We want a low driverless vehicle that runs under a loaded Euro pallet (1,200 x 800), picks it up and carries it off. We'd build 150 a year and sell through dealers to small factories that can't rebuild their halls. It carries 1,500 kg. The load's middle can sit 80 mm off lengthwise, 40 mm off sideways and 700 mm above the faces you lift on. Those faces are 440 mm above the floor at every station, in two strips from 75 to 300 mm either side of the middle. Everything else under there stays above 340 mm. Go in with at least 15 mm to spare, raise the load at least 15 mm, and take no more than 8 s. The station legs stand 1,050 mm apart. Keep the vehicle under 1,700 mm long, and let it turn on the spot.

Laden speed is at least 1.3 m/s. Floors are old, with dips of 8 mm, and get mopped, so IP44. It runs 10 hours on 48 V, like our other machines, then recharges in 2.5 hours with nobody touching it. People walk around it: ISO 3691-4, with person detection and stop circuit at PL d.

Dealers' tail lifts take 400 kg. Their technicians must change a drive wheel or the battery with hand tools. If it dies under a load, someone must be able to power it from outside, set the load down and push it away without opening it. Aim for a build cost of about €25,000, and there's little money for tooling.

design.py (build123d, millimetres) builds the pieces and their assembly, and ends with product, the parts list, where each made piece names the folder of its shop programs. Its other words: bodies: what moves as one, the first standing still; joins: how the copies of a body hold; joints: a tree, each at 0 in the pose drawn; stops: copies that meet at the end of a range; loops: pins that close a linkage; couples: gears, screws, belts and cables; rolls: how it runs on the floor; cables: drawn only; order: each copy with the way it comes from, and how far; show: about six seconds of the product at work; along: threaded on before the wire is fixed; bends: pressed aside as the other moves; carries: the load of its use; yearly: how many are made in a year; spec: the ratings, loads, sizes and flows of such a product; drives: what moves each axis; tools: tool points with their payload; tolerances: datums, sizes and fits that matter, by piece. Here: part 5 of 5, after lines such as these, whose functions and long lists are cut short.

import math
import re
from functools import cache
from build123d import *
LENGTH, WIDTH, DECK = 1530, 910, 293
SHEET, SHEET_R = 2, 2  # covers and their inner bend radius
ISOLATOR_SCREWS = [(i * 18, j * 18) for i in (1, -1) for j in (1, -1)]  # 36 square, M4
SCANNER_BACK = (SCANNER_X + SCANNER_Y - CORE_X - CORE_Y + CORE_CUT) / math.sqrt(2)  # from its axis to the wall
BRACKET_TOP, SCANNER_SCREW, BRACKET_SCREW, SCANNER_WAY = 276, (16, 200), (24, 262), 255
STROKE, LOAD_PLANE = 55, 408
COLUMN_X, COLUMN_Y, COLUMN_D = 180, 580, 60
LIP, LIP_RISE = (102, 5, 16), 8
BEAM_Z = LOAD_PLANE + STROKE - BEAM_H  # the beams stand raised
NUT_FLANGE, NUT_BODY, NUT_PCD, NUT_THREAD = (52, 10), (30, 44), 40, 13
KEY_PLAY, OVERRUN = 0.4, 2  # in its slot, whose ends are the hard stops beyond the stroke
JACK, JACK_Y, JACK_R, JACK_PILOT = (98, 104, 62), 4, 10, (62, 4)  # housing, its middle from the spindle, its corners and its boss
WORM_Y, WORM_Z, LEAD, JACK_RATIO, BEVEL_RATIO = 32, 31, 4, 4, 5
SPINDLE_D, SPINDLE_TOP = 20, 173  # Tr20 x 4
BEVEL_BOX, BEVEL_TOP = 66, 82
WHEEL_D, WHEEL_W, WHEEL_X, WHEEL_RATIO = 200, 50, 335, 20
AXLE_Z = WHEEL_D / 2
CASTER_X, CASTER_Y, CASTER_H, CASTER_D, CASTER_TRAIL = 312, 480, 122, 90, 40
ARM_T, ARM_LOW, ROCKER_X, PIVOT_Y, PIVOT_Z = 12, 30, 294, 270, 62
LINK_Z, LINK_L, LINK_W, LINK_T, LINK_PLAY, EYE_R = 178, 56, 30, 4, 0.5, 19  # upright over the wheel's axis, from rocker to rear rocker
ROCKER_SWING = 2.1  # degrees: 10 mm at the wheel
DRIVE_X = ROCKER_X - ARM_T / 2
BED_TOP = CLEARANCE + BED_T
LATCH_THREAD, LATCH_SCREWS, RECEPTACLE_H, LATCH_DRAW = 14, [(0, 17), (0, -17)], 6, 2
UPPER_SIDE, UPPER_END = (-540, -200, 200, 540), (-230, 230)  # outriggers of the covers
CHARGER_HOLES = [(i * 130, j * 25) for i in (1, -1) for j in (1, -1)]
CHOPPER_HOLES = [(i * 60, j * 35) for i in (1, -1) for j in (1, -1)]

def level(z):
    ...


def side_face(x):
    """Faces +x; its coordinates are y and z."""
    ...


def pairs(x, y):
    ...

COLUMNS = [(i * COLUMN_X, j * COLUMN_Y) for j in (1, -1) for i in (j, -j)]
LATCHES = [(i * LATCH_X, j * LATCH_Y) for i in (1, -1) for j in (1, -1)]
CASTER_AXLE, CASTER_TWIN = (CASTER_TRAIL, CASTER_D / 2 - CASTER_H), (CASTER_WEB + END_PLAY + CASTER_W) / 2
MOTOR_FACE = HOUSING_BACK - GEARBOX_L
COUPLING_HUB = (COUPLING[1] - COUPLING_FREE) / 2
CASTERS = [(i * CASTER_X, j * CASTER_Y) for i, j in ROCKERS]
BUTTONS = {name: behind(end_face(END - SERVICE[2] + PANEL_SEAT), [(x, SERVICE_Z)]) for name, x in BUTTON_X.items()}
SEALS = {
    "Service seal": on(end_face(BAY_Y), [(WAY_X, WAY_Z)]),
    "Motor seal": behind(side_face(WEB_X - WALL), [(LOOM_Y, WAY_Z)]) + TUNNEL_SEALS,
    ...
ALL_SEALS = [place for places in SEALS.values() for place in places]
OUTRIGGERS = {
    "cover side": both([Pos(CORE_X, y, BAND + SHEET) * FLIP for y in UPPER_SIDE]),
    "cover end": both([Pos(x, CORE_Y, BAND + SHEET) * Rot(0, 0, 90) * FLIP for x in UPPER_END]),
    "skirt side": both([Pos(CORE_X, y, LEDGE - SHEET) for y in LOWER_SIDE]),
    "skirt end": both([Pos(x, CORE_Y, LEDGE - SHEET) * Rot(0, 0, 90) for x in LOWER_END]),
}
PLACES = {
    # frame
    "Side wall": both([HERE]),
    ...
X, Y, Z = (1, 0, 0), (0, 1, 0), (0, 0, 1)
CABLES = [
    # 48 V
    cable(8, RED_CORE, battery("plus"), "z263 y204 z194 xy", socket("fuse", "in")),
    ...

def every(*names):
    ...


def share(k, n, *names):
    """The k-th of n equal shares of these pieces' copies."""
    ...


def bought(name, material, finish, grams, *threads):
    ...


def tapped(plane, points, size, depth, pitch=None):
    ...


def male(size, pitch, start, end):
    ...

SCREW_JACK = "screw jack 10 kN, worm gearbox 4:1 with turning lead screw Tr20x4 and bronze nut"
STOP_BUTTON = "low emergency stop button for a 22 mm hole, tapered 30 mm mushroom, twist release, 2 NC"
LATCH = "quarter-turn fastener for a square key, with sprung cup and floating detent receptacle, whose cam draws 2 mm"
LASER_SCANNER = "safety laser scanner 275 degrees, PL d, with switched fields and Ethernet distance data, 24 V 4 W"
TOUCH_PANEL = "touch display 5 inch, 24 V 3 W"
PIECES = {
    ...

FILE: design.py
    "Jack spindle": bought(SCREW_JACK, "steel", "bright steel", 610, male(SPINDLE_D, LEAD, JACK[2] + JACK_PILOT[1], SPINDLE_TOP)),
    "Jack nut": bought(SCREW_JACK, "bronze", "bronze", 250, tapped(level(NUT_BODY[1]), [(0, 0)], SPINDLE_D, NUT_BODY[1], LEAD)),
    "Limit switch": bought("inductive limit switch M12, 4 mm range, 24 V", "brass", "nickel", 28, male(12, 1, 0, 36)),
    "Switch nut": bought("thin nut M12 x 1", "brass", "nickel", 4, tapped(level(4), [(0, 0)], 12, 4, 1)),
    "Wiper ring": bought("wiper ring 60 x 70 x 5, nbr", "rubber", "black rubber", 6),
    "Lid gasket": bought("self-adhesive V lip seal 10 wide, EPDM, 20 N a metre", "rubber", "black rubber", 55),
    "End seam seal": bought("self-adhesive V lip seal 10 wide, EPDM, 634 long", "rubber", "black rubber", 9),
    "Side seam seal": bought("self-adhesive V lip seal 10 wide, EPDM, 1288 long", "rubber", "black rubber", 17),
    "Bay gasket": bought("self-adhesive hollow D seal 5 x 7.5, EPDM", "rubber", "black rubber", 55),
    "Grommet": bought("open grommet 12 x 18, for a 5 mm wall", "rubber", "black rubber", 2),
    "Edge guard": bought("edge guard for a 5 mm wall, EPDM", "rubber", "black rubber", 5),
    "Loom guard": bought("edge guard for a 5 mm wall, EPDM, 130 long", "rubber", "black rubber", 3.5),
    "Tunnel gasket": bought("self-adhesive EPDM foam tape, 2.5 and 3 thick", "foam", "black rubber", 6),
    "Battery pad": bought("self-adhesive EPDM foam pad 30 x 40 x 3", "foam", "black rubber", 0.6),
    "Handle": bought("recessed snap-in handle 125 x 80", "PA6", "black plastic", 55),
    "Latch cup": bought(LATCH, "stainless steel", "stainless steel", 14, male(LATCH_THREAD, 1, 0, -SHEET - 4)),
    "Latch nut": bought(LATCH, "steel", "zinc steel", 2, tapped(level(3), [(0, 0)], LATCH_THREAD, 3, 1)),
    "Latch stud": bought(LATCH, "stainless steel", "stainless steel", 8),
    "Latch receptacle": bought(LATCH, "steel", "zinc steel", 13),
    "Screen": bought(TOUCH_PANEL, "glass", "#b4bdae plastic", 130),
    "Display case": bought(TOUCH_PANEL, "ABS", "black plastic", 120),
    "Stop collar": bought(STOP_BUTTON, "PA6", "#e3c51c plastic", 14, male(22, 1.5, -0.5, -13)),
    "Stop ring": bought(STOP_BUTTON, "PA6", "black plastic", 0.5),
    "Stop head": bought(STOP_BUTTON, "PA6", "#dc1f26 plastic", 9),
    "Stop nut": bought(STOP_BUTTON, "PA6", "grey plastic", 4, tapped(level(6), [(0, 0)], 22, 6, 1.5)),
    "Stop contacts": bought(STOP_BUTTON, "PA6", "grey plastic", 28),
    "Reset button": bought("push button 22 mm, 1 NO, 24 V, IP65", "PA6", "#2456a8 plastic", 20, male(22, 1.5, -0.5, -13)),
    "Key switch": bought("key switch 22 mm, 2 NO, 48 V, IP65", "zinc die-cast", "chrome", 45, male(22, 1.5, -0.5, -13)),
    "Release switch": bought("key switch 22 mm, 1 NO and 1 NC, 48 V, IP65", "zinc die-cast", "chrome", 45, male(22, 1.5, -0.5, -13)),
    "Service socket": bought("keyed power socket 22 mm with screw cap, 2 poles, 48 V, with 40 A fuse, IP67", "PA6", "black plastic", 30, male(22, 1.5, -0.5, -13)),
    "Button gasket": bought("flat panel gasket 22 x 29 x 1, EPDM", "rubber", "black rubber", 0.3),
    "Button nut": bought("ring nut M22 x 1.5", "PA6", "grey plastic", 4, tapped(level(6), [(0, 0)], 22, 6, 1.5)),
    "Scanner": bought(LASER_SCANNER, "aluminium", "#141416 paint", 560, tapped(-side_face(SHEET - SCANNER_BACK), pairs(SCANNER_SCREW[0], -SCANNER_SCREW[1]), 5, 10)),
    "Scanner hood": bought(LASER_SCANNER, "PC", "#232326 plastic", 110),
    "Antenna": bought("WLAN antenna 2.4 and 5 GHz", "ABS", "white plastic", 45),
    "Battery": bought("lithium-ion battery 48 V 72 Ah 150 A, with two handles, protection, management unit, thermistors, enable input and a separate fused charge port", "steel", "#27476e paint", 27000),
    "Charging coil": bought("inductive charging coil 3 kW", "PA6", "black plastic", 2600),
    "Charger": bought("inductive charger electronics 48 V 40 A with CAN, IP65", "aluminium", "aluminium", 3000, tapped(-side_face(0), CHARGER_HOLES, 6, 12)),
    "Chopper": bought("brake chopper 48 V with resistor, 150 W, 2.5 kW peak, IP65", "aluminium", "aluminium", 1100, tapped(-side_face(0), CHOPPER_HOLES, 6, 12)),
    "Amplifier": bought("servo amplifier 48 V, 25 A, 60 A peak, with safe torque off, safe 24 V brake output, release input and encoder feed-through", "aluminium", "#3a6ea5 paint", 420),
    "Fuse": bought("fuse 100 A 80 V in its holder", "PBT-GF30", "black plastic", 80),
    "Isolator": bought("lockable battery isolator switch for a panel, 48 V 150 A, IP65", "PBT-GF30", "red plastic", 170, tapped(Plane.XY, ISOLATOR_SCREWS, 4, 9)),
    "Isolator gasket": bought("flat panel gasket 46 x 46 x 1, EPDM, supplied with the isolator", "rubber", "black rubber", 1.5),
    "Releaser": bought("DC converter 48 V to 24 V 2 A with remote on, two outputs", "aluminium", "aluminium", 120),
    "Contactor": bought("contactor 48 V 150 A with precharge, coil 24 V", "PBT-GF30", "black plastic", 400),
    "Busbar": bought("distribution block 160 A with branch fuses: two plus bars, a minus bar and a screen bar", "PBT-GF30", "grey plastic", 220),
    "Converter": bought("DC converter 48 V to 24 V 10 A", "aluminium", "aluminium", 520),
    "Computer": bought("fanless industrial computer 24 V 25 W", "aluminium", "dark grey paint", 1000),
    "Gyro": bought("gyro module 24 V 1 W", "aluminium", "orange paint", 35),
    "Sounder": bought("sounder 24 V 30 mA", "ABS", "black plastic", 25),
    "Rail": bought("top-hat rail 35 x 7.5, EN 60715", "steel", "zinc steel", 65),
    "Rail bus": bought("bus connector for a top-hat rail, 24 V 8 A and data, with rail clip", "PA6", "green plastic", 28),
    "Safety module": bought("safety controller PL d with speed monitoring for two encoders, 24 V 6 W, with rail clip", "PC", "yellow plastic", 380),
    "Inputs module": bought("input and output module with RS-485, 24 V 2 W, with rail clip", "PC", "grey plastic", 130),
    "Switch module": bought("Ethernet switch 24 V 3 W, with rail clip", "PC", "grey plastic", 160),
    "Radio module": bought("WLAN client 24 V 5 W, with rail clip", "PC", "dark grey plastic", 190),
    "Junction": bought("passive distribution box with keyed M12 sockets and caps, three feeds and four ports, IP67", "PBT-GF30", "grey plastic", 140),
    "Fan filter": bought("fan filter 80 x 80, washable mat in a magnet frame, IP45", "bonded ferrite magnet", "grey plastic", 25),
    "Fan": bought("axial fan 80 x 80 x 25, 24 V 2 W", "PBT-GF30", "black plastic", 75),
}

SIDES, ENDS, CORNERS = ("right", "left"), ("rear", "front"), ("rear right", "rear left", "front left", "front right")
CASTER_NAMES = ("front right", "front left", "rear right", "rear left")
BODIES = {"chassis": []}
ARM_PIECES = ("Rocker tube", "Rocker cheek", "Rocker hub", "Rocker bush", "Caster pad", "Caster plate", "Caster screw", "Caster nut")
for k, side in enumerate(SIDES, 1):
    BODIES[f"{side} rocker"] = share(k, 2, "Rocker", "Bearing housing", "Housing screw", "Bearing cup", "Axle seal", "Planetary case", "Planetary screw",
                                     "Wheel stator", "Wheel brake", "Wheel encoder", "Wheel motor screw") + share(k, 4, *ARM_PIECES) + [f"Link bush-{2 * k - 1}"]
    BODIES[f"{side} rear rocker"] = share(k, 2, "Rear rocker") + share(k + 2, 4, *ARM_PIECES) + [f"Link bush-{2 * k}"]
    BODIES[f"{side} link"] = share(k, 2, "Link plate", "Link pin", "Circlip")
    BODIES[f"{side} wheel"] = share(k, 2, "Axle", "Axle cap", "Bearing cone", "Lock nut", "Wheel centre", "Tyre", "Wheel screw", "Planetary output")
    BODIES[f"{side} rotor"] = share(k, 2, "Wheel rotor", "Planetary input", "Planetary hub screw")
for k, name in enumerate(CASTER_NAMES, 1):
    BODIES[f"{name} fork"] = [f"Caster fork-{k}"]
TWINS = [f"{name} caster {twin}" for name in CASTER_NAMES for twin in "AB"]
BODIES.update({name: [wheel] for name, wheel in zip(TWINS, every("Caster wheel"))})
BODIES["lift"] = every("Beam", "Beam sole", "Beam lip", "Head block", "Block screw", "Lock screw", "Column", "Column key", "Key screw", "Jack nut", "Nut screw")
for k, name in enumerate(CORNERS, 1):
    BODIES[f"{name} spindle"] = [f"Jack spindle-{k}"]
for k, end in enumerate(ENDS, 1):
    BODIES[f"{end} cross shaft"] = share(k, 2, "Bevel output", "Cross shaft", "Shaft key", "Coupling", "Coupling screw", "Jack worm")
    BODIES[f"{end} lift rotor"] = share(k, 2, "Lift rotor", "Bevel input", "Bevel hub screw")


def hinge(name, parent, at, axis, **more):
    return {"name": name, "type": "hinge", "on": parent, "moves": name, "at": list(at), "axis": list(axis), **more}


# The lift works through STROKE, from 0 downward; its range runs on past the limit switches to the hard stops.
LIFT_RANGE = [-STROKE - OVERRUN, OVERRUN]
JOINTS = [{"name": "lift", "type": "slide", "on": "chassis", "moves": "lift", "at": [COLUMN_X, COLUMN_Y, BEAM_Z], "axis": list(Z), "range": LIFT_RANGE}]
for i, side in zip((1, -1), SIDES):
    JOINTS += [hinge(f"{side} rocker", "chassis", (i * ROCKER_X, -PIVOT_Y, PIVOT_Z), X, range=[-ROCKER_SWING, ROCKER_SWING], holds_by="load"),
               hinge(f"{side} rear rocker", "chassis", (i * ROCKER_X, PIVOT_Y, PIVOT_Z), X),
               hinge(f"{side} link", f"{side} rocker", (i * ROCKER_X, 0, LINK_Z), X),
               hinge(f"{side} wheel", f"{side} rocker", (i * WHEEL_X, 0, AXLE_Z), X),
               hinge(f"{side} rotor", f"{side} rocker", (i * (DRIVE_X + MOTOR_FACE), 0, AXLE_Z), X)]
for name, (x, y), parent in zip(CASTER_NAMES, CASTERS, ("right rocker", "left rocker", "right rear rocker", "left rear rocker")):
    JOINTS += [hinge(f"{name} fork", parent, (x, y, CASTER_H - 10), Z, holds_by="load"),
               *[hinge(f"{name} caster {twin}", f"{name} fork", (x + i * CASTER_TWIN, y + CASTER_TRAIL, CASTER_D / 2), X) for i, twin in zip((1, -1), "AB")]]

JOINTS += [hinge(f"{name} spindle", "chassis", (x, y, BED_TOP + WORM_Z), Z) for name, (x, y) in zip(CORNERS, COLUMNS)]
for j, end in zip((1, -1), ENDS):
    JOINTS += [hinge(f"{end} cross shaft", "chassis", (0, j * (COLUMN_Y + WORM_Y), BED_TOP + WORM_Z), (j, 0, 0)),
               hinge(f"{end} lift rotor", "chassis", (0, j * (COLUMN_Y + WORM_Y), BED_TOP + BEVEL_TOP), Z)]
LOOPS = [{"between": [f"{side} link", f"{side} rear rocker"], "at": [i * ROCKER_X, 0, LINK_Z + LINK_L], "axis": list(X)} for i, side in zip((1, -1), SIDES)]

# No shaft joins the two ends of the lift: their amplifiers keep them level. Here all four spindles follow one slide
COUPLES = [{"follows": f"{name} spindle", "drive": "lift", "ratio": -360 / LEAD, "between": [f"Jack spindle-{k}", f"Jack nut-{k}"], "unit": True}
           for k, name in enumerate(CORNERS, 1)]
for k, (side, end) in enumerate(zip(SIDES, ENDS), 1):
    COUPLES += [
        {"follows": f"{side} rotor", "drive": f"{side} wheel", "ratio": WHEEL_RATIO, "between": [f"Planetary input-{k}", f"Planetary output-{k}"], "unit": True},
        {"follows": f"{end} cross shaft", "drive": f"{CORNERS[2 * k - 2]} spindle", "ratio": JACK_RATIO,
         "between": [f"Jack worm-{2 * k - 1}", f"Jack spindle-{2 * k - 1}"], "unit": True},
        {"follows": f"{end} lift rotor", "drive": f"{end} cross shaft", "ratio": BEVEL_RATIO, "between": [f"Bevel input-{k}", f"Bevel output-{k}"], "unit": True}]

# A wheel: 2.4 N m x 20 x 0.94; the gearbox limits the peak. A lift motor: 1.27 N m x 5 x 0.95 x 4 x 2 pi / 4 mm x 0.3 for worm and thread.
DRIVE_LIST = [{"joint": f"{side} wheel", "by": [f"Wheel stator-{k}", f"Wheel rotor-{k}"], "rated": 45, "peak": 120, "speed": 860, "brake": True} for k, side in enumerate(SIDES, 1)]
DRIVE_LIST += [{"joint": "lift", "by": [f"Lift stator-{k}", f"Lift rotor-{k}"], "rated": 11400, "peak": 20000, "speed": 10, "brake": True} for k in (1, 2)]


def joined(how, first, second):
    """Each copy of the first list with the copy of the second list that it belongs to."""
    return [[copy, second[k * len(second) // len(first)], how] for k, copy in enumerate(first)]


def to_all(how, first, second):
    return [[a, b, how] for a in first for b in second]


WEBS, BAY_MEMBERS, END_WALLS = every("Right web", "Left web"), every("Rear member", "Front member"), every("Rear wall", "Front wall")
CROSS_MEMBERS, ROCKER_PLATES = BAY_MEMBERS + every("Bed member"), every("Rocker", "Rear rocker")
# Only the seams that carry load are listed; all those round the electrics' bay are welded tight
JOINS = [
    *to_all("weld", WEBS, ["Front floor-1", "Rear floor-1", "Rear member-1", "Front member-1"]),
    *to_all("weld", every("Side wall"), CROSS_MEMBERS + END_WALLS + every("End rim")),
    *joined("weld", every("Rear floor", "Front floor", "Jack bed"), CROSS_MEMBERS),
    *joined("weld", every("Jack bed"), END_WALLS), *joined("weld", every("End rim"), END_WALLS),
    *joined("weld", every("Side rim"), every("Side wall")), *joined("weld", every("Scanner shelf"), every("Side wall")),
    *joined("weld", every("Plain shelf"), every("Side wall")), *joined("weld", every("Plain shelf"), END_WALLS[::-1]),
    *joined("weld", every("Stop bridge"), WEBS), *joined("weld", every("Stop bridge"), every("Side wall")),
    *[join for name in ("Rocker hub", "Rocker tube", "Caster pad") for join in joined("weld", every(name), ROCKER_PLATES)],
    *joined("weld", every("Caster pad"), every("Rocker tube")),
    *joined("weld", every("Rocker cheek"), every("Rocker tube")), *joined("weld", every("Rocker cheek"), every("Rocker hub")),
    *joined("weld", every("Guide foot"), every("Guide")),
    *joined("weld", every("Hatch bar"), every("Wheel hatch")),
    *joined("weld", every("Beam sole"), every("Beam")), *joined("weld", every("Beam lip"), every("Beam")),
    *joined("press", every("Rocker bush"), every("Rocker hub")), *joined("press", every("Link bush")[::2] + every("Link bush")[1::2], ROCKER_PLATES),
    *joined("press", every("Link pin"), every("Link plate")[::2]), *joined("press", every("Guide bush"), every("Guide")),
    *joined("press", every("Bearing cup"), every("Bearing housing")), *joined("press", every("Bearing cone"), every("Axle")),
    *joined("press", every("Axle seal"), every("Bearing housing")), *joined("press", every("Axle cap"), every("Axle")),
    *joined("press", every("Wiper ring"), every("Guide")), *joined("press", every("Dowel"), every("Jack bed")),
    *joined("press", every("Bumper insert"), every("Scanner bumper")),  # knurled, and melted in
    # Studs, nuts and standoffs are clinched: the sheet flows into their groove; the studs go in before the skirts are coated
    *joined("press", every("Side stud"), every("Side skirt")), *joined("press", every("End stud"), every("End skirt")),
    *joined("press", every("Tunnel nut"), every("Tunnel half")), *joined("press", every("Deck spacer"), every("End rim")),
    *joined("clamp", every("Planetary input"), every("Wheel rotor")), *joined("clamp", every("Bevel input"), every("Lift rotor")),
    *joined("clamp", every("Coupling"), every("Cross shaft")),
    *joined("clamp", every("Coupling")[::2], every("Bevel output")), *joined("clamp", every("Coupling")[1::2], every("Jack worm")),
    *joined("clamp", every("Rail bus", "Safety module", "Inputs module", "Switch module", "Radio module"), every("Rail")),
    # Plastics are bonded to sheet with an elastic adhesive, which takes up their growth; its layer isn't drawn
    *joined("glue", every("Side diffuser"), every("Side cover")), *joined("glue", every("End diffuser"), ["Rear cover-1", "Front cover-1"]),
    *joined("glue", every("Radio window"), every("Side skirt")), ["Bezel-1", "Front cover-1", "glue"],
    *joined("glue", every("Lid stiffener"), every("Lid")), *to_all("glue", every("Lid gasket"), every("Side rim", "End rim")),
    *joined("glue", every("End seam seal"), every("End rim")), *joined("glue", every("Side seam seal"), every("Side rim")),
    *joined("snap", every("Circlip"), every("Link pin")), *joined("snap", every("Handle"), every("Lid")), *joined("snap", every("Grommet"), every("Side wall")),
    *joined("snap", every("Edge guard")[:4], every("Bed member")), *joined("snap", every("Edge guard")[4:], END_WALLS + every("Side wall")),
    *joined("snap", every("Loom guard"), every("Front member")),
    *joined("magnet", every("Fan filter"), BAY_MEMBERS),
    *to_all("glue", every("Bay gasket"), WEBS + BAY_MEMBERS),
    *joined("glue", every("Tunnel gasket"), every("Tunnel half")), *joined("glue", every("Battery pad"), every("Battery strap")),
]


# ---------------------------------------------------------------- order of assembly
def put(what, way=None, travel=None, **more):
    step = {"put": [what] if isinstance(what, str) else what, **more}
    return {**step, "from": list(way), "travel": travel} if way else step


def group(name, *steps):
    return {"group": name, "steps": list(steps)}


ABOVE, BELOW = (0, 0, 1), (0, 0, -1)


def facing(place):
    return [round(v) for v in Plane(place).z_dir]


def frame_steps():
    steps = [put("Rear floor-1"), put(WEBS, ABOVE, 60), put("Front floor-1", BELOW, 30),
             put("Rear member-1", Y, 30), put("Front member-1", (0, -1, 0), 30), put(every("Stop bridge"), ABOVE, 100),
             put("Bed member-1", Y, 30), put("Side wall-1", X, 120), put("Side wall-2", (-1, 0, 0), 120), put("Bed member-2", ABOVE, 270),
             put(every("Jack bed"), BELOW, 30), put("Rear wall-1", Y, 30), put("Front wall-1", (0, -1, 0), 30),
             put(every("End rim"), ABOVE, 20), put(every("Side rim"), ABOVE, 20),
             *[step for k, i in ((1, 1), (2, -1)) for step in (put(f"Scanner shelf-{k}", (i, i, 0), 40), put(f"Plain shelf-{k}", (i, -i, 0), 40))]]
    return [group("frame", *steps), put("@frame"), put(every("Buffer"), BELOW, 200),
            *[put(guard, facing(place), 20) for guard, place in zip(every("Edge guard"), PLACES["Edge guard"])], put(every("Loom guard"), (0, -1, 0), 20),
            put(every("Deck spacer"), BELOW, 20), put(every("Latch receptacle"), BELOW, 270), put(every("Receptacle screw"), BELOW, 270),
            put("Coil shield-1", ABOVE, 280), put(every("Shield screw"), ABOVE, 280)]


def caster_steps(k):
    """The screws stand in the pad as studs; the fork is swung clear of each nut to tighten it."""
    return [put(share(k, 4, "Caster screw"), ABOVE, 70), put(share(k, 4, "Caster plate", "Caster fork", "Caster wheel"), BELOW, 30),
            *[put(share(n, 8, "Caster nut"), path=[[0, 0, -11], [60 * i, 0, 0]]) for n, i in ((2 * k - 1, 1), (2 * k, -1))]]


def arm_steps(n, i, bush):
    """A rocker is welded in a jig, then gets its bushes and its caster."""
    out, back, one = (i, 0, 0), (-i, 0, 0), lambda *names: share(n, 4, *names)
    weldment = group(f"rocker weldment {n}", put(ROCKER_PLATES[n - 1]), put(one("Rocker hub"), back, 90), put(one("Rocker tube"), out, 20),
                     put(one("Caster pad"), BELOW, 120), put(one("Rocker cheek"), out, 50))
    return weldment, [put(f"@rocker weldment {n}"), put(f"Rocker bush-{2 * n - 1}", out, 25), put(f"Rocker bush-{2 * n}", back, 25),
                      put(f"Link bush-{bush}", out, 20), *caster_steps(n)]


def pivot_steps(n, out):
    return [put(f"@rocker {n}", BELOW, 260), put(f"Rocker pin-{n}", out, 180), put(f"Keeper-{n}", ABOVE, 15), put(share(n, 4, "Keeper screw"), out, 20)]


def rocker_steps(k, i):
    """The rear rocker goes in first. The link is let down beside both, and pushed through their bushes before the wheel goes on.

    The axle is pressed into its outer cone over a tube anvil that reaches through the empty inner seat. It then stands on its flange for the inner cone.
    """
    out, back, mine = (i, 0, 0), (-i, 0, 0), lambda *names: share(k, 2, *names)
    outer, inner, lower, upper = 2 * k - 1, 2 * k, 2 * k - 1, 2 * k
    (front_weldment, front), (rear_weldment, rear) = arm_steps(k, i, lower), arm_steps(k + 2, i, upper)
    return [
        rear_weldment,
        group(f"rocker {k + 2}", *rear),
        *pivot_steps(k + 2, out),
        group(f"axle {k}", put(mine("Bearing housing")), put([f"Bearing cup-{outer}", f"Bearing cone-{outer}"], out, 40),
              put(mine("Axle seal"), out, 20), put(mine("Axle"), out, 90), put([f"Bearing cup-{inner}", f"Bearing cone-{inner}"], back, 40), put(mine("Lock nut"), back, 25),
              put(mine("Axle cap"), out, 15)),
        front_weldment,
        group(f"rocker {k}", *front, put(f"@axle {k}", back, 80), put(mine("Housing screw"), out, 60),
              put(mine("Planetary case", "Planetary output", "Planetary input"), back, 50), put(mine("Planetary screw"), back, 110),
              put(mine("Wheel stator", "Wheel rotor", "Wheel brake", "Wheel encoder"), back, 45), put(mine("Wheel motor screw"), back, 170),
              put(mine("Planetary hub screw"), (0, -i, 0), 50)),
        *pivot_steps(k, out),
        group(f"link {k}", put(f"Link plate-{outer}"), put(mine("Link pin"), out, 35)), put(f"@link {k}", path=[[25 * i, 0, 0], [0, 0, 150]]),
        put(f"Link plate-{inner}", path=[[-10 * i, 0, 0], [0, 0, 150]]), put(mine("Circlip"), back, 15),
        put(mine("Wheel centre", "Tyre"), out, 90), put(mine("Wheel screw"), out, 50),
        group(f"hatch {k}", put(mine("Wheel hatch")), put(mine("Hatch bar"), out, 20)), put(f"@hatch {k}", out, 30), put(mine("Hatch screw"), out, 30),
        put(mine("Hatch nut"), path=[[-15 * i, 0, 0], [0, 0, -70]])]


def tunnel_steps(k, j):
    mine = lambda *names: share(k, 2, *names)
    return [group(f"tunnel {k}", put(mine("Tunnel half")), put(mine("Tunnel nut"), BELOW, 15), put(mine("Tunnel gasket"), (0, -j, -1), 150)),
            put(mine("Tunnel spacer"), ABOVE, 270), put(f"@tunnel {k}", ABOVE, 270), put(mine("Tunnel screw"), ABOVE, 270)]


def seal_steps():
    """The cables are laid before these close their ways."""
    steps = []
    for k, (seal, place) in enumerate(zip(every(*SEALS), ALL_SEALS), 1):
        way, mine = facing(place), lambda name: share(k, len(ALL_SEALS), name)
        steps += [put(seal, way, 15), put(mine("Seal spacer"), way, 15), put(mine("Seal frame"), way, 15), put(mine("Seal screw"), way, 20)]
    return steps


def lift_steps(k, j):
    """Each end is built on its bed, one unit at a time, with the couplings slack, so that each worm turns alone and draws its column's nut on.

    Both columns are then set to one height over the bed, within 0.1, and the couplings are clamped. The motors level one end with the other.
    """
    mine, drive, towers = lambda *names: share(k, 2, *names), [], []
    nuts = mine("Switch nut")
    for n, i in ((2 * k - 1, j), (2 * k, -j)):
        out, one, off_shaft = (i, 0, 0), lambda *names: share(n, 4, *names), [[(COUPLING_HUB + 2) * i, 0, 0], [0, 0, 270]]
        switches = [put(f"@limit switches {k}", out, 30), put(mine("Switch bracket screw"), out, 20)] if i == j else []
        drive += [group(f"cross shaft {n}", put(one("Cross shaft")), put(one("Shaft key"), (0, j, 0), 10),
                        put(f"Coupling-{2 * n - 1}", (-i, 0, 0), 30), put(f"Coupling-{2 * n}", out, 30)),
                  put(f"@cross shaft {n}", path=off_shaft), put(one("Jack case", "Jack worm", "Jack spindle"), path=off_shaft)]
        towers += [group(f"column {n}", put(one("Column")), put(one("Jack nut"), BELOW, 55), put(one("Nut screw"), BELOW, 30)),
                   group(f"guide weldment {n}", put(one("Guide")), put(one("Guide foot"), BELOW, 20)),
                   group(f"tower {n}", put(f"@guide weldment {n}"), put(f"Guide bush-{2 * n - 1}", ABOVE, 150), put(f"Guide bush-{2 * n}", ABOVE, 35),
                         put(one("Wiper ring"), ABOVE, 15), put(f"@column {n}", ABOVE, 160), put(one("Column key"), out, 35), put(one("Key screw"), out, 35), *switches),
                   put(f"@tower {n}", ABOVE, 220), put(one("Jack screw"), ABOVE, 300)]
    return [group(f"lift drive {k}", put(mine("Bevel case", "Bevel output", "Bevel input")), put(mine("Lift stator", "Lift rotor", "Lift brake", "Lift encoder"), ABOVE, 40),
                  put(mine("Lift motor screw"), ABOVE, 160), put(mine("Bevel hub screw"), (-j, 0, 0), 45)),
            put(f"@lift drive {k}", path=[[0, 0, 5], [0, -12 * j, 0], [0, 0, 270]]), put(mine("Bevel screw"), ABOVE, 280), *drive, put(mine("Dowel"), BELOW, 20),
            group(f"limit switches {k}", put(mine("Switch bracket")), put(mine("Limit switch"), (j, 0, 0), 30), put(nuts[::2], (-j, 0, 0), 20), put(nuts[1::2], (j, 0, 0), 35)),
            *towers, put(mine("Coupling screw"), ABOVE, 280)]


def electric_steps():
    left = (-1, 0, 0)
    return [put("Coil gasket-1", ABOVE, 280), put(every("Coil spacer"), ABOVE, 280), put("Charging coil-1", ABOVE, 280), put(every("Coil screw"), ABOVE, 280), put(every("Plate post"), ABOVE, 280),
            put("Charger-1", ABOVE, 200), put(every("Charger screw"), left, 30),
            put("Chopper-1", ABOVE, 200), put(every("Chopper screw"), X, 30),
            *[put(f"{name} plate-1", path=[[0, 0, 2], [x, -10, 0], [0, 0, 230]]) for name, x in (("Power", -8), ("Control", 2))],
            put(every("Plate screw"), ABOVE, 230), put(every("Flange screw"), left, 20),
            put(every("Amplifier", "Fuse", "Releaser", "Contactor", "Busbar", "Converter", "Computer", "Gyro", "Sounder"), ABOVE, 230), put(every("Unit screw"), ABOVE, 230),
            group("rail", put("Rail-1"), put("Rail bus-1", ABOVE, 15), *[put(f"{name} module-1", left, 180) for name in ("Safety", "Inputs", "Switch", "Radio")]),
            put("@rail", ABOVE, 230), put(every("Rail screw"), ABOVE, 230),
            put(every("Board post"), ABOVE, 230), put("Control board-1", ABOVE, 220), put(every("Board screw"), ABOVE, 220),
            put("Battery tray-1", ABOVE, 280),
            put(every("Fan"), ABOVE, 100), put(share(1, 2, "Fan screw"), (0, -1, 0), 40), put(share(2, 2, "Fan screw"), Y, 40), put(every("Fan filter"), ABOVE, 100),
            put("Battery-1", ABOVE, 280),
            *[group(f"strap {k}", put(f"Battery strap-{k}"), put(share(k, 2, "Battery pad"), BELOW, 180)) for k in (1, 2)],
            put("@strap 1", ABOVE, 280), put("@strap 2", ABOVE, 280), put(every("Strap screw"), ABOVE, 280),
            put(every("Junction"), ABOVE, 90), put(share(1, 2, "Junction screw"), Y, 40), put(share(2, 2, "Junction screw"), (0, -1, 0), 40),
            *seal_steps(), put("Bay gasket-1", ABOVE, 40)]


def service_steps():
    """The panel goes onto the frame over its cables, which are then made fast from above. Nothing ties it to the rear cover."""
    inward = (0, -1, 0)
    return [group("service panel", put("Service panel-1"), put(every("Button gasket"), Y, 30), put(every(*BUTTONS), Y, 60), put(every("Button nut"), inward, 80),
                  put("Isolator gasket-1", inward, 80), put("Isolator-1", inward, 100), put(every("Isolator screw"), Y, 40), put("Service gasket-1", inward, 20)),
            put("@service panel", Y, 40), put(every("Service screw"), Y, 100),
            *[put(name, path=[[0, 0, 5], [0, 90, 0]]) for name in every("Service lid gasket", "Service lid")], put(every("Service lid screw"), ABOVE, 40)]


def outrigger_steps(k, i):
    """k = 1: the right side and the rear end; k = 2: the others."""
    steps, first = [], 0
    for where, places in OUTRIGGERS.items():
        count, way = len(places) // 2, (i, 0, 0) if where.endswith("side") else (0, i, 0)
        start, first = first + (k - 1) * count, first + len(places)
        steps += [put(every("Outrigger")[start:start + count], way, 40), put(every("Outrigger screw")[2 * start:2 * (start + count)], way, 60)]
    mine, out, corner = lambda *names: share(k, 2, *names), (i, 0, 0), (i, i, 0)
    return [*steps, put(mine("Antenna"), out, 60), put(mine("Antenna screw"), out, 60),
            put(mine("Plain bumper"), (i, -i, 0), 110), put(mine("Bumper screw"), ABOVE, 30),
            put(mine("Grommet"), corner, 20),
            group(f"scanner {k}", put(mine("Scanner bracket")), put(mine("Scanner", "Scanner hood"), corner, 110), put(mine("Scanner screw"), (-i, -i, 0), 20)),
            put(f"@scanner {k}", corner, 110), put(mine("Bracket screw"), corner, 110)]


def hung(cover, way):
    """A cover slides in low, clear of rim and outriggers, and is lifted only for the last 16 mm.

    It is wired on the bench. Its leads go ahead through the way in the wall, and are plugged into a junction from above, before the lid goes on.
    """
    return put(cover, path=[[16 * v for v in way], [0, 0, -1.5], [115 * v for v in way]])


def end_cover_steps():
    inward = (0, -1, 0)
    lights = lambda k, way: [put(share(k, 2, "End diffuser"), way, 120), put(share(k, 2, "End light board"), way, 110), put(share(k, 2, "End light screw"), way, 110)]
    return [put(every("End seam seal", "Side seam seal"), ABOVE, 20),
            group("rear cover", put("Rear cover-1"), *lights(1, inward)), hung("@rear cover", Y),
            group("front cover", put("Front cover-1"), *lights(2, Y), put("Bezel-1", inward, 40), put(every("Screen", "Display case"), Y, 125), put(every("Display screw"), Y, 110)),
            hung("@front cover", inward)]


def side_cover_steps(k, i):
    mine, inward = lambda *names: share(k, 2, *names), (-i, 0, 0)
    return [group(f"side cover {k}", put(mine("Side cover")), put(mine("Side diffuser"), inward, 110), put(mine("Side light board"), inward, 100),
                  put(mine("Side light screw"), inward, 100), put(mine("Stop collar", "Stop ring", "Stop head"), (i, 0, 1), 30), put(mine("Stop nut"), (-i, 0, -1), 20),
                  put(mine("Stop contacts"), (-i, 0, -1), 20)),
            hung(f"@side cover {k}", (i, 0, 0)), put(mine("Scanner corner", "Plain corner"), ABOVE, 130), put(mine("Corner screw"), ABOVE, 20)]


def cover_screw_steps():
    """They go in through the scanners' slot, and then upward."""
    screws, side, end = every("Cover screw"), len(UPPER_SIDE), len(UPPER_END)
    ways = [X] * side + [(-1, 0, 0)] * side + [Y] * end + [(0, -1, 0)] * end
    return [put([screw for screw, its in zip(screws, ways) if its == way], path=[[0, 0, -40], [90 * v for v in way]]) for way in dict.fromkeys(ways)]


def skirt_steps(k, i):
    mine = lambda *names: share(k, 2, *names)
    return [group(f"scanner bumper {k}", put(mine("Scanner bumper")), put(mine("Bumper insert"), ABOVE, 15)),
            group(f"end skirt {k}", put(mine("End skirt")), put(mine("End stud"), ABOVE, 20), put(f"@scanner bumper {k}", BELOW, 90), put(mine("Skirt screw"), ABOVE, 20)),
            put(f"@end skirt {k}", (0, i, 0), 110),
            group(f"side skirt {k}", put(mine("Side skirt")), put(mine("Side stud"), ABOVE, 20), put(mine("Radio window"), (i, 0, 0), 10))]


def lid_steps():
    return [put("Lid gasket-1", ABOVE, 120),
            group("lid", put("Lid-1"), put(every("Lid stiffener"), BELOW, 20), put(every("Handle gasket"), ABOVE, 15), put(every("Handle"), ABOVE, 40),
                  put(every("Latch cup"), ABOVE, 20), put(every("Latch nut"), BELOW, 15), put(every("Nut ring"), BELOW, 25),
                  put(every("Collar gasket"), ABOVE, 20), put(every("Collar"), ABOVE, 20), put(every("Collar screw"), ABOVE, 20)),
            put("@lid", ABOVE, 140),
            *[put(stud, ABOVE, 30, turn={"at": [x, y, DECK], "axis": list(Z), "angle": 90}) for stud, (x, y) in zip(every("Latch stud"), LATCHES)]]


def beam_steps(k):
    """The rear block's screws are nipped up here, and tightened once the beam sits on its columns."""
    mine = lambda *names: share(k, 2, *names)
    return [group(f"beam weldment {k}", put(mine("Beam")), put(mine("Beam sole"), BELOW, 20), put(mine("Beam lip"), ABOVE, 20)),
            group(f"beam {k}", put(f"@beam weldment {k}"), put(f"Head block-{2 * k - 1}", Y, 170), put(f"Head block-{2 * k}", (0, -1, 0), 170), put(mine("Block screw"), BELOW, 30)),
            put(f"@beam {k}", ABOVE, 40), put(f"Lock screw-{2 * k - 1}", Y, 140), put(f"Lock screw-{2 * k}", (0, -1, 0), 140)]


ORDER = [*frame_steps(), *rocker_steps(1, 1), *rocker_steps(2, -1), *tunnel_steps(1, 1), *tunnel_steps(2, -1),
         *lift_steps(1, 1), *lift_steps(2, -1), *electric_steps(), *service_steps(),
         *outrigger_steps(1, 1), *outrigger_steps(2, -1), *end_cover_steps(), *side_cover_steps(1, 1), *side_cover_steps(2, -1),
         put(every("Deck screw"), ABOVE, 20), *cover_screw_steps(), *skirt_steps(1, 1), *skirt_steps(2, -1),
         put("@side skirt 1", X, 100), put("@side skirt 2", (-1, 0, 0), 100), put(every("Skirt nut"), BELOW, 80), *lid_steps(), *beam_steps(1), *beam_steps(2)]

product = {
    "name": "Underride mobile robot with lifting beams, 1,500 kg",
    "yearly": 150,
    "pieces": PIECES,
    "bodies": BODIES,
    "joins": JOINS,
    "joints": JOINTS,
    "loops": LOOPS,
    "couples": COUPLES,
    "drives": DRIVE_LIST,
    "stops": [{"joint": "lift", "at": at, "between": ["Column key-1", "Guide-1"]} for at in LIFT_RANGE]
             + [{"joint": f"{side} rocker", "at": way * ROCKER_SWING, "between": pair} for k, side in enumerate(SIDES, 1)
                for way, pair in ((1, [f"Rocker-{k}", f"Buffer-{2 * k - 1}"]), (-1, [f"Caster pad-{k + 2}", "Bed member-1"]))],
    "bends": [["Buffer-2", "Rocker-1"], ["Buffer-4", "Rocker-2"]],
    "rolls": {"along": [0, -1, 0], "wheels": [[f"{side} wheel", f"Tyre-{k}"] for k, side in enumerate(SIDES, 1)] + [[name, *BODIES[name]] for name in TWINS]},
    "tools": [{"on": "Beam-1", "at": [0, 0, LOAD_PLANE + STROKE], "payload_kg": 1500}],
    "carries": [{"on": every("Beam"), "newtons": 14715}],
    "cables": CABLES,
    "order": ORDER,
    "tolerances": {"together": [["Side wall", "Hatch bar"]]},
    "show": [{"move": {"lift": -STROKE}, "seconds": 1.2}, {"move": {"roll": 700}, "seconds": 1.6}, {"move": {"lift": 0}, "seconds": 1.4},
             {"light": True, "seconds": 0.4}, {"move": {"roll": 0}, "seconds": 1.6}],
    "spec": {"size": [WIDTH, LENGTH, LOAD_PLANE + STROKE + LIP_RISE], "grams": 354000, "volts": 48, "ip": 44, "run_hours": 10},
}
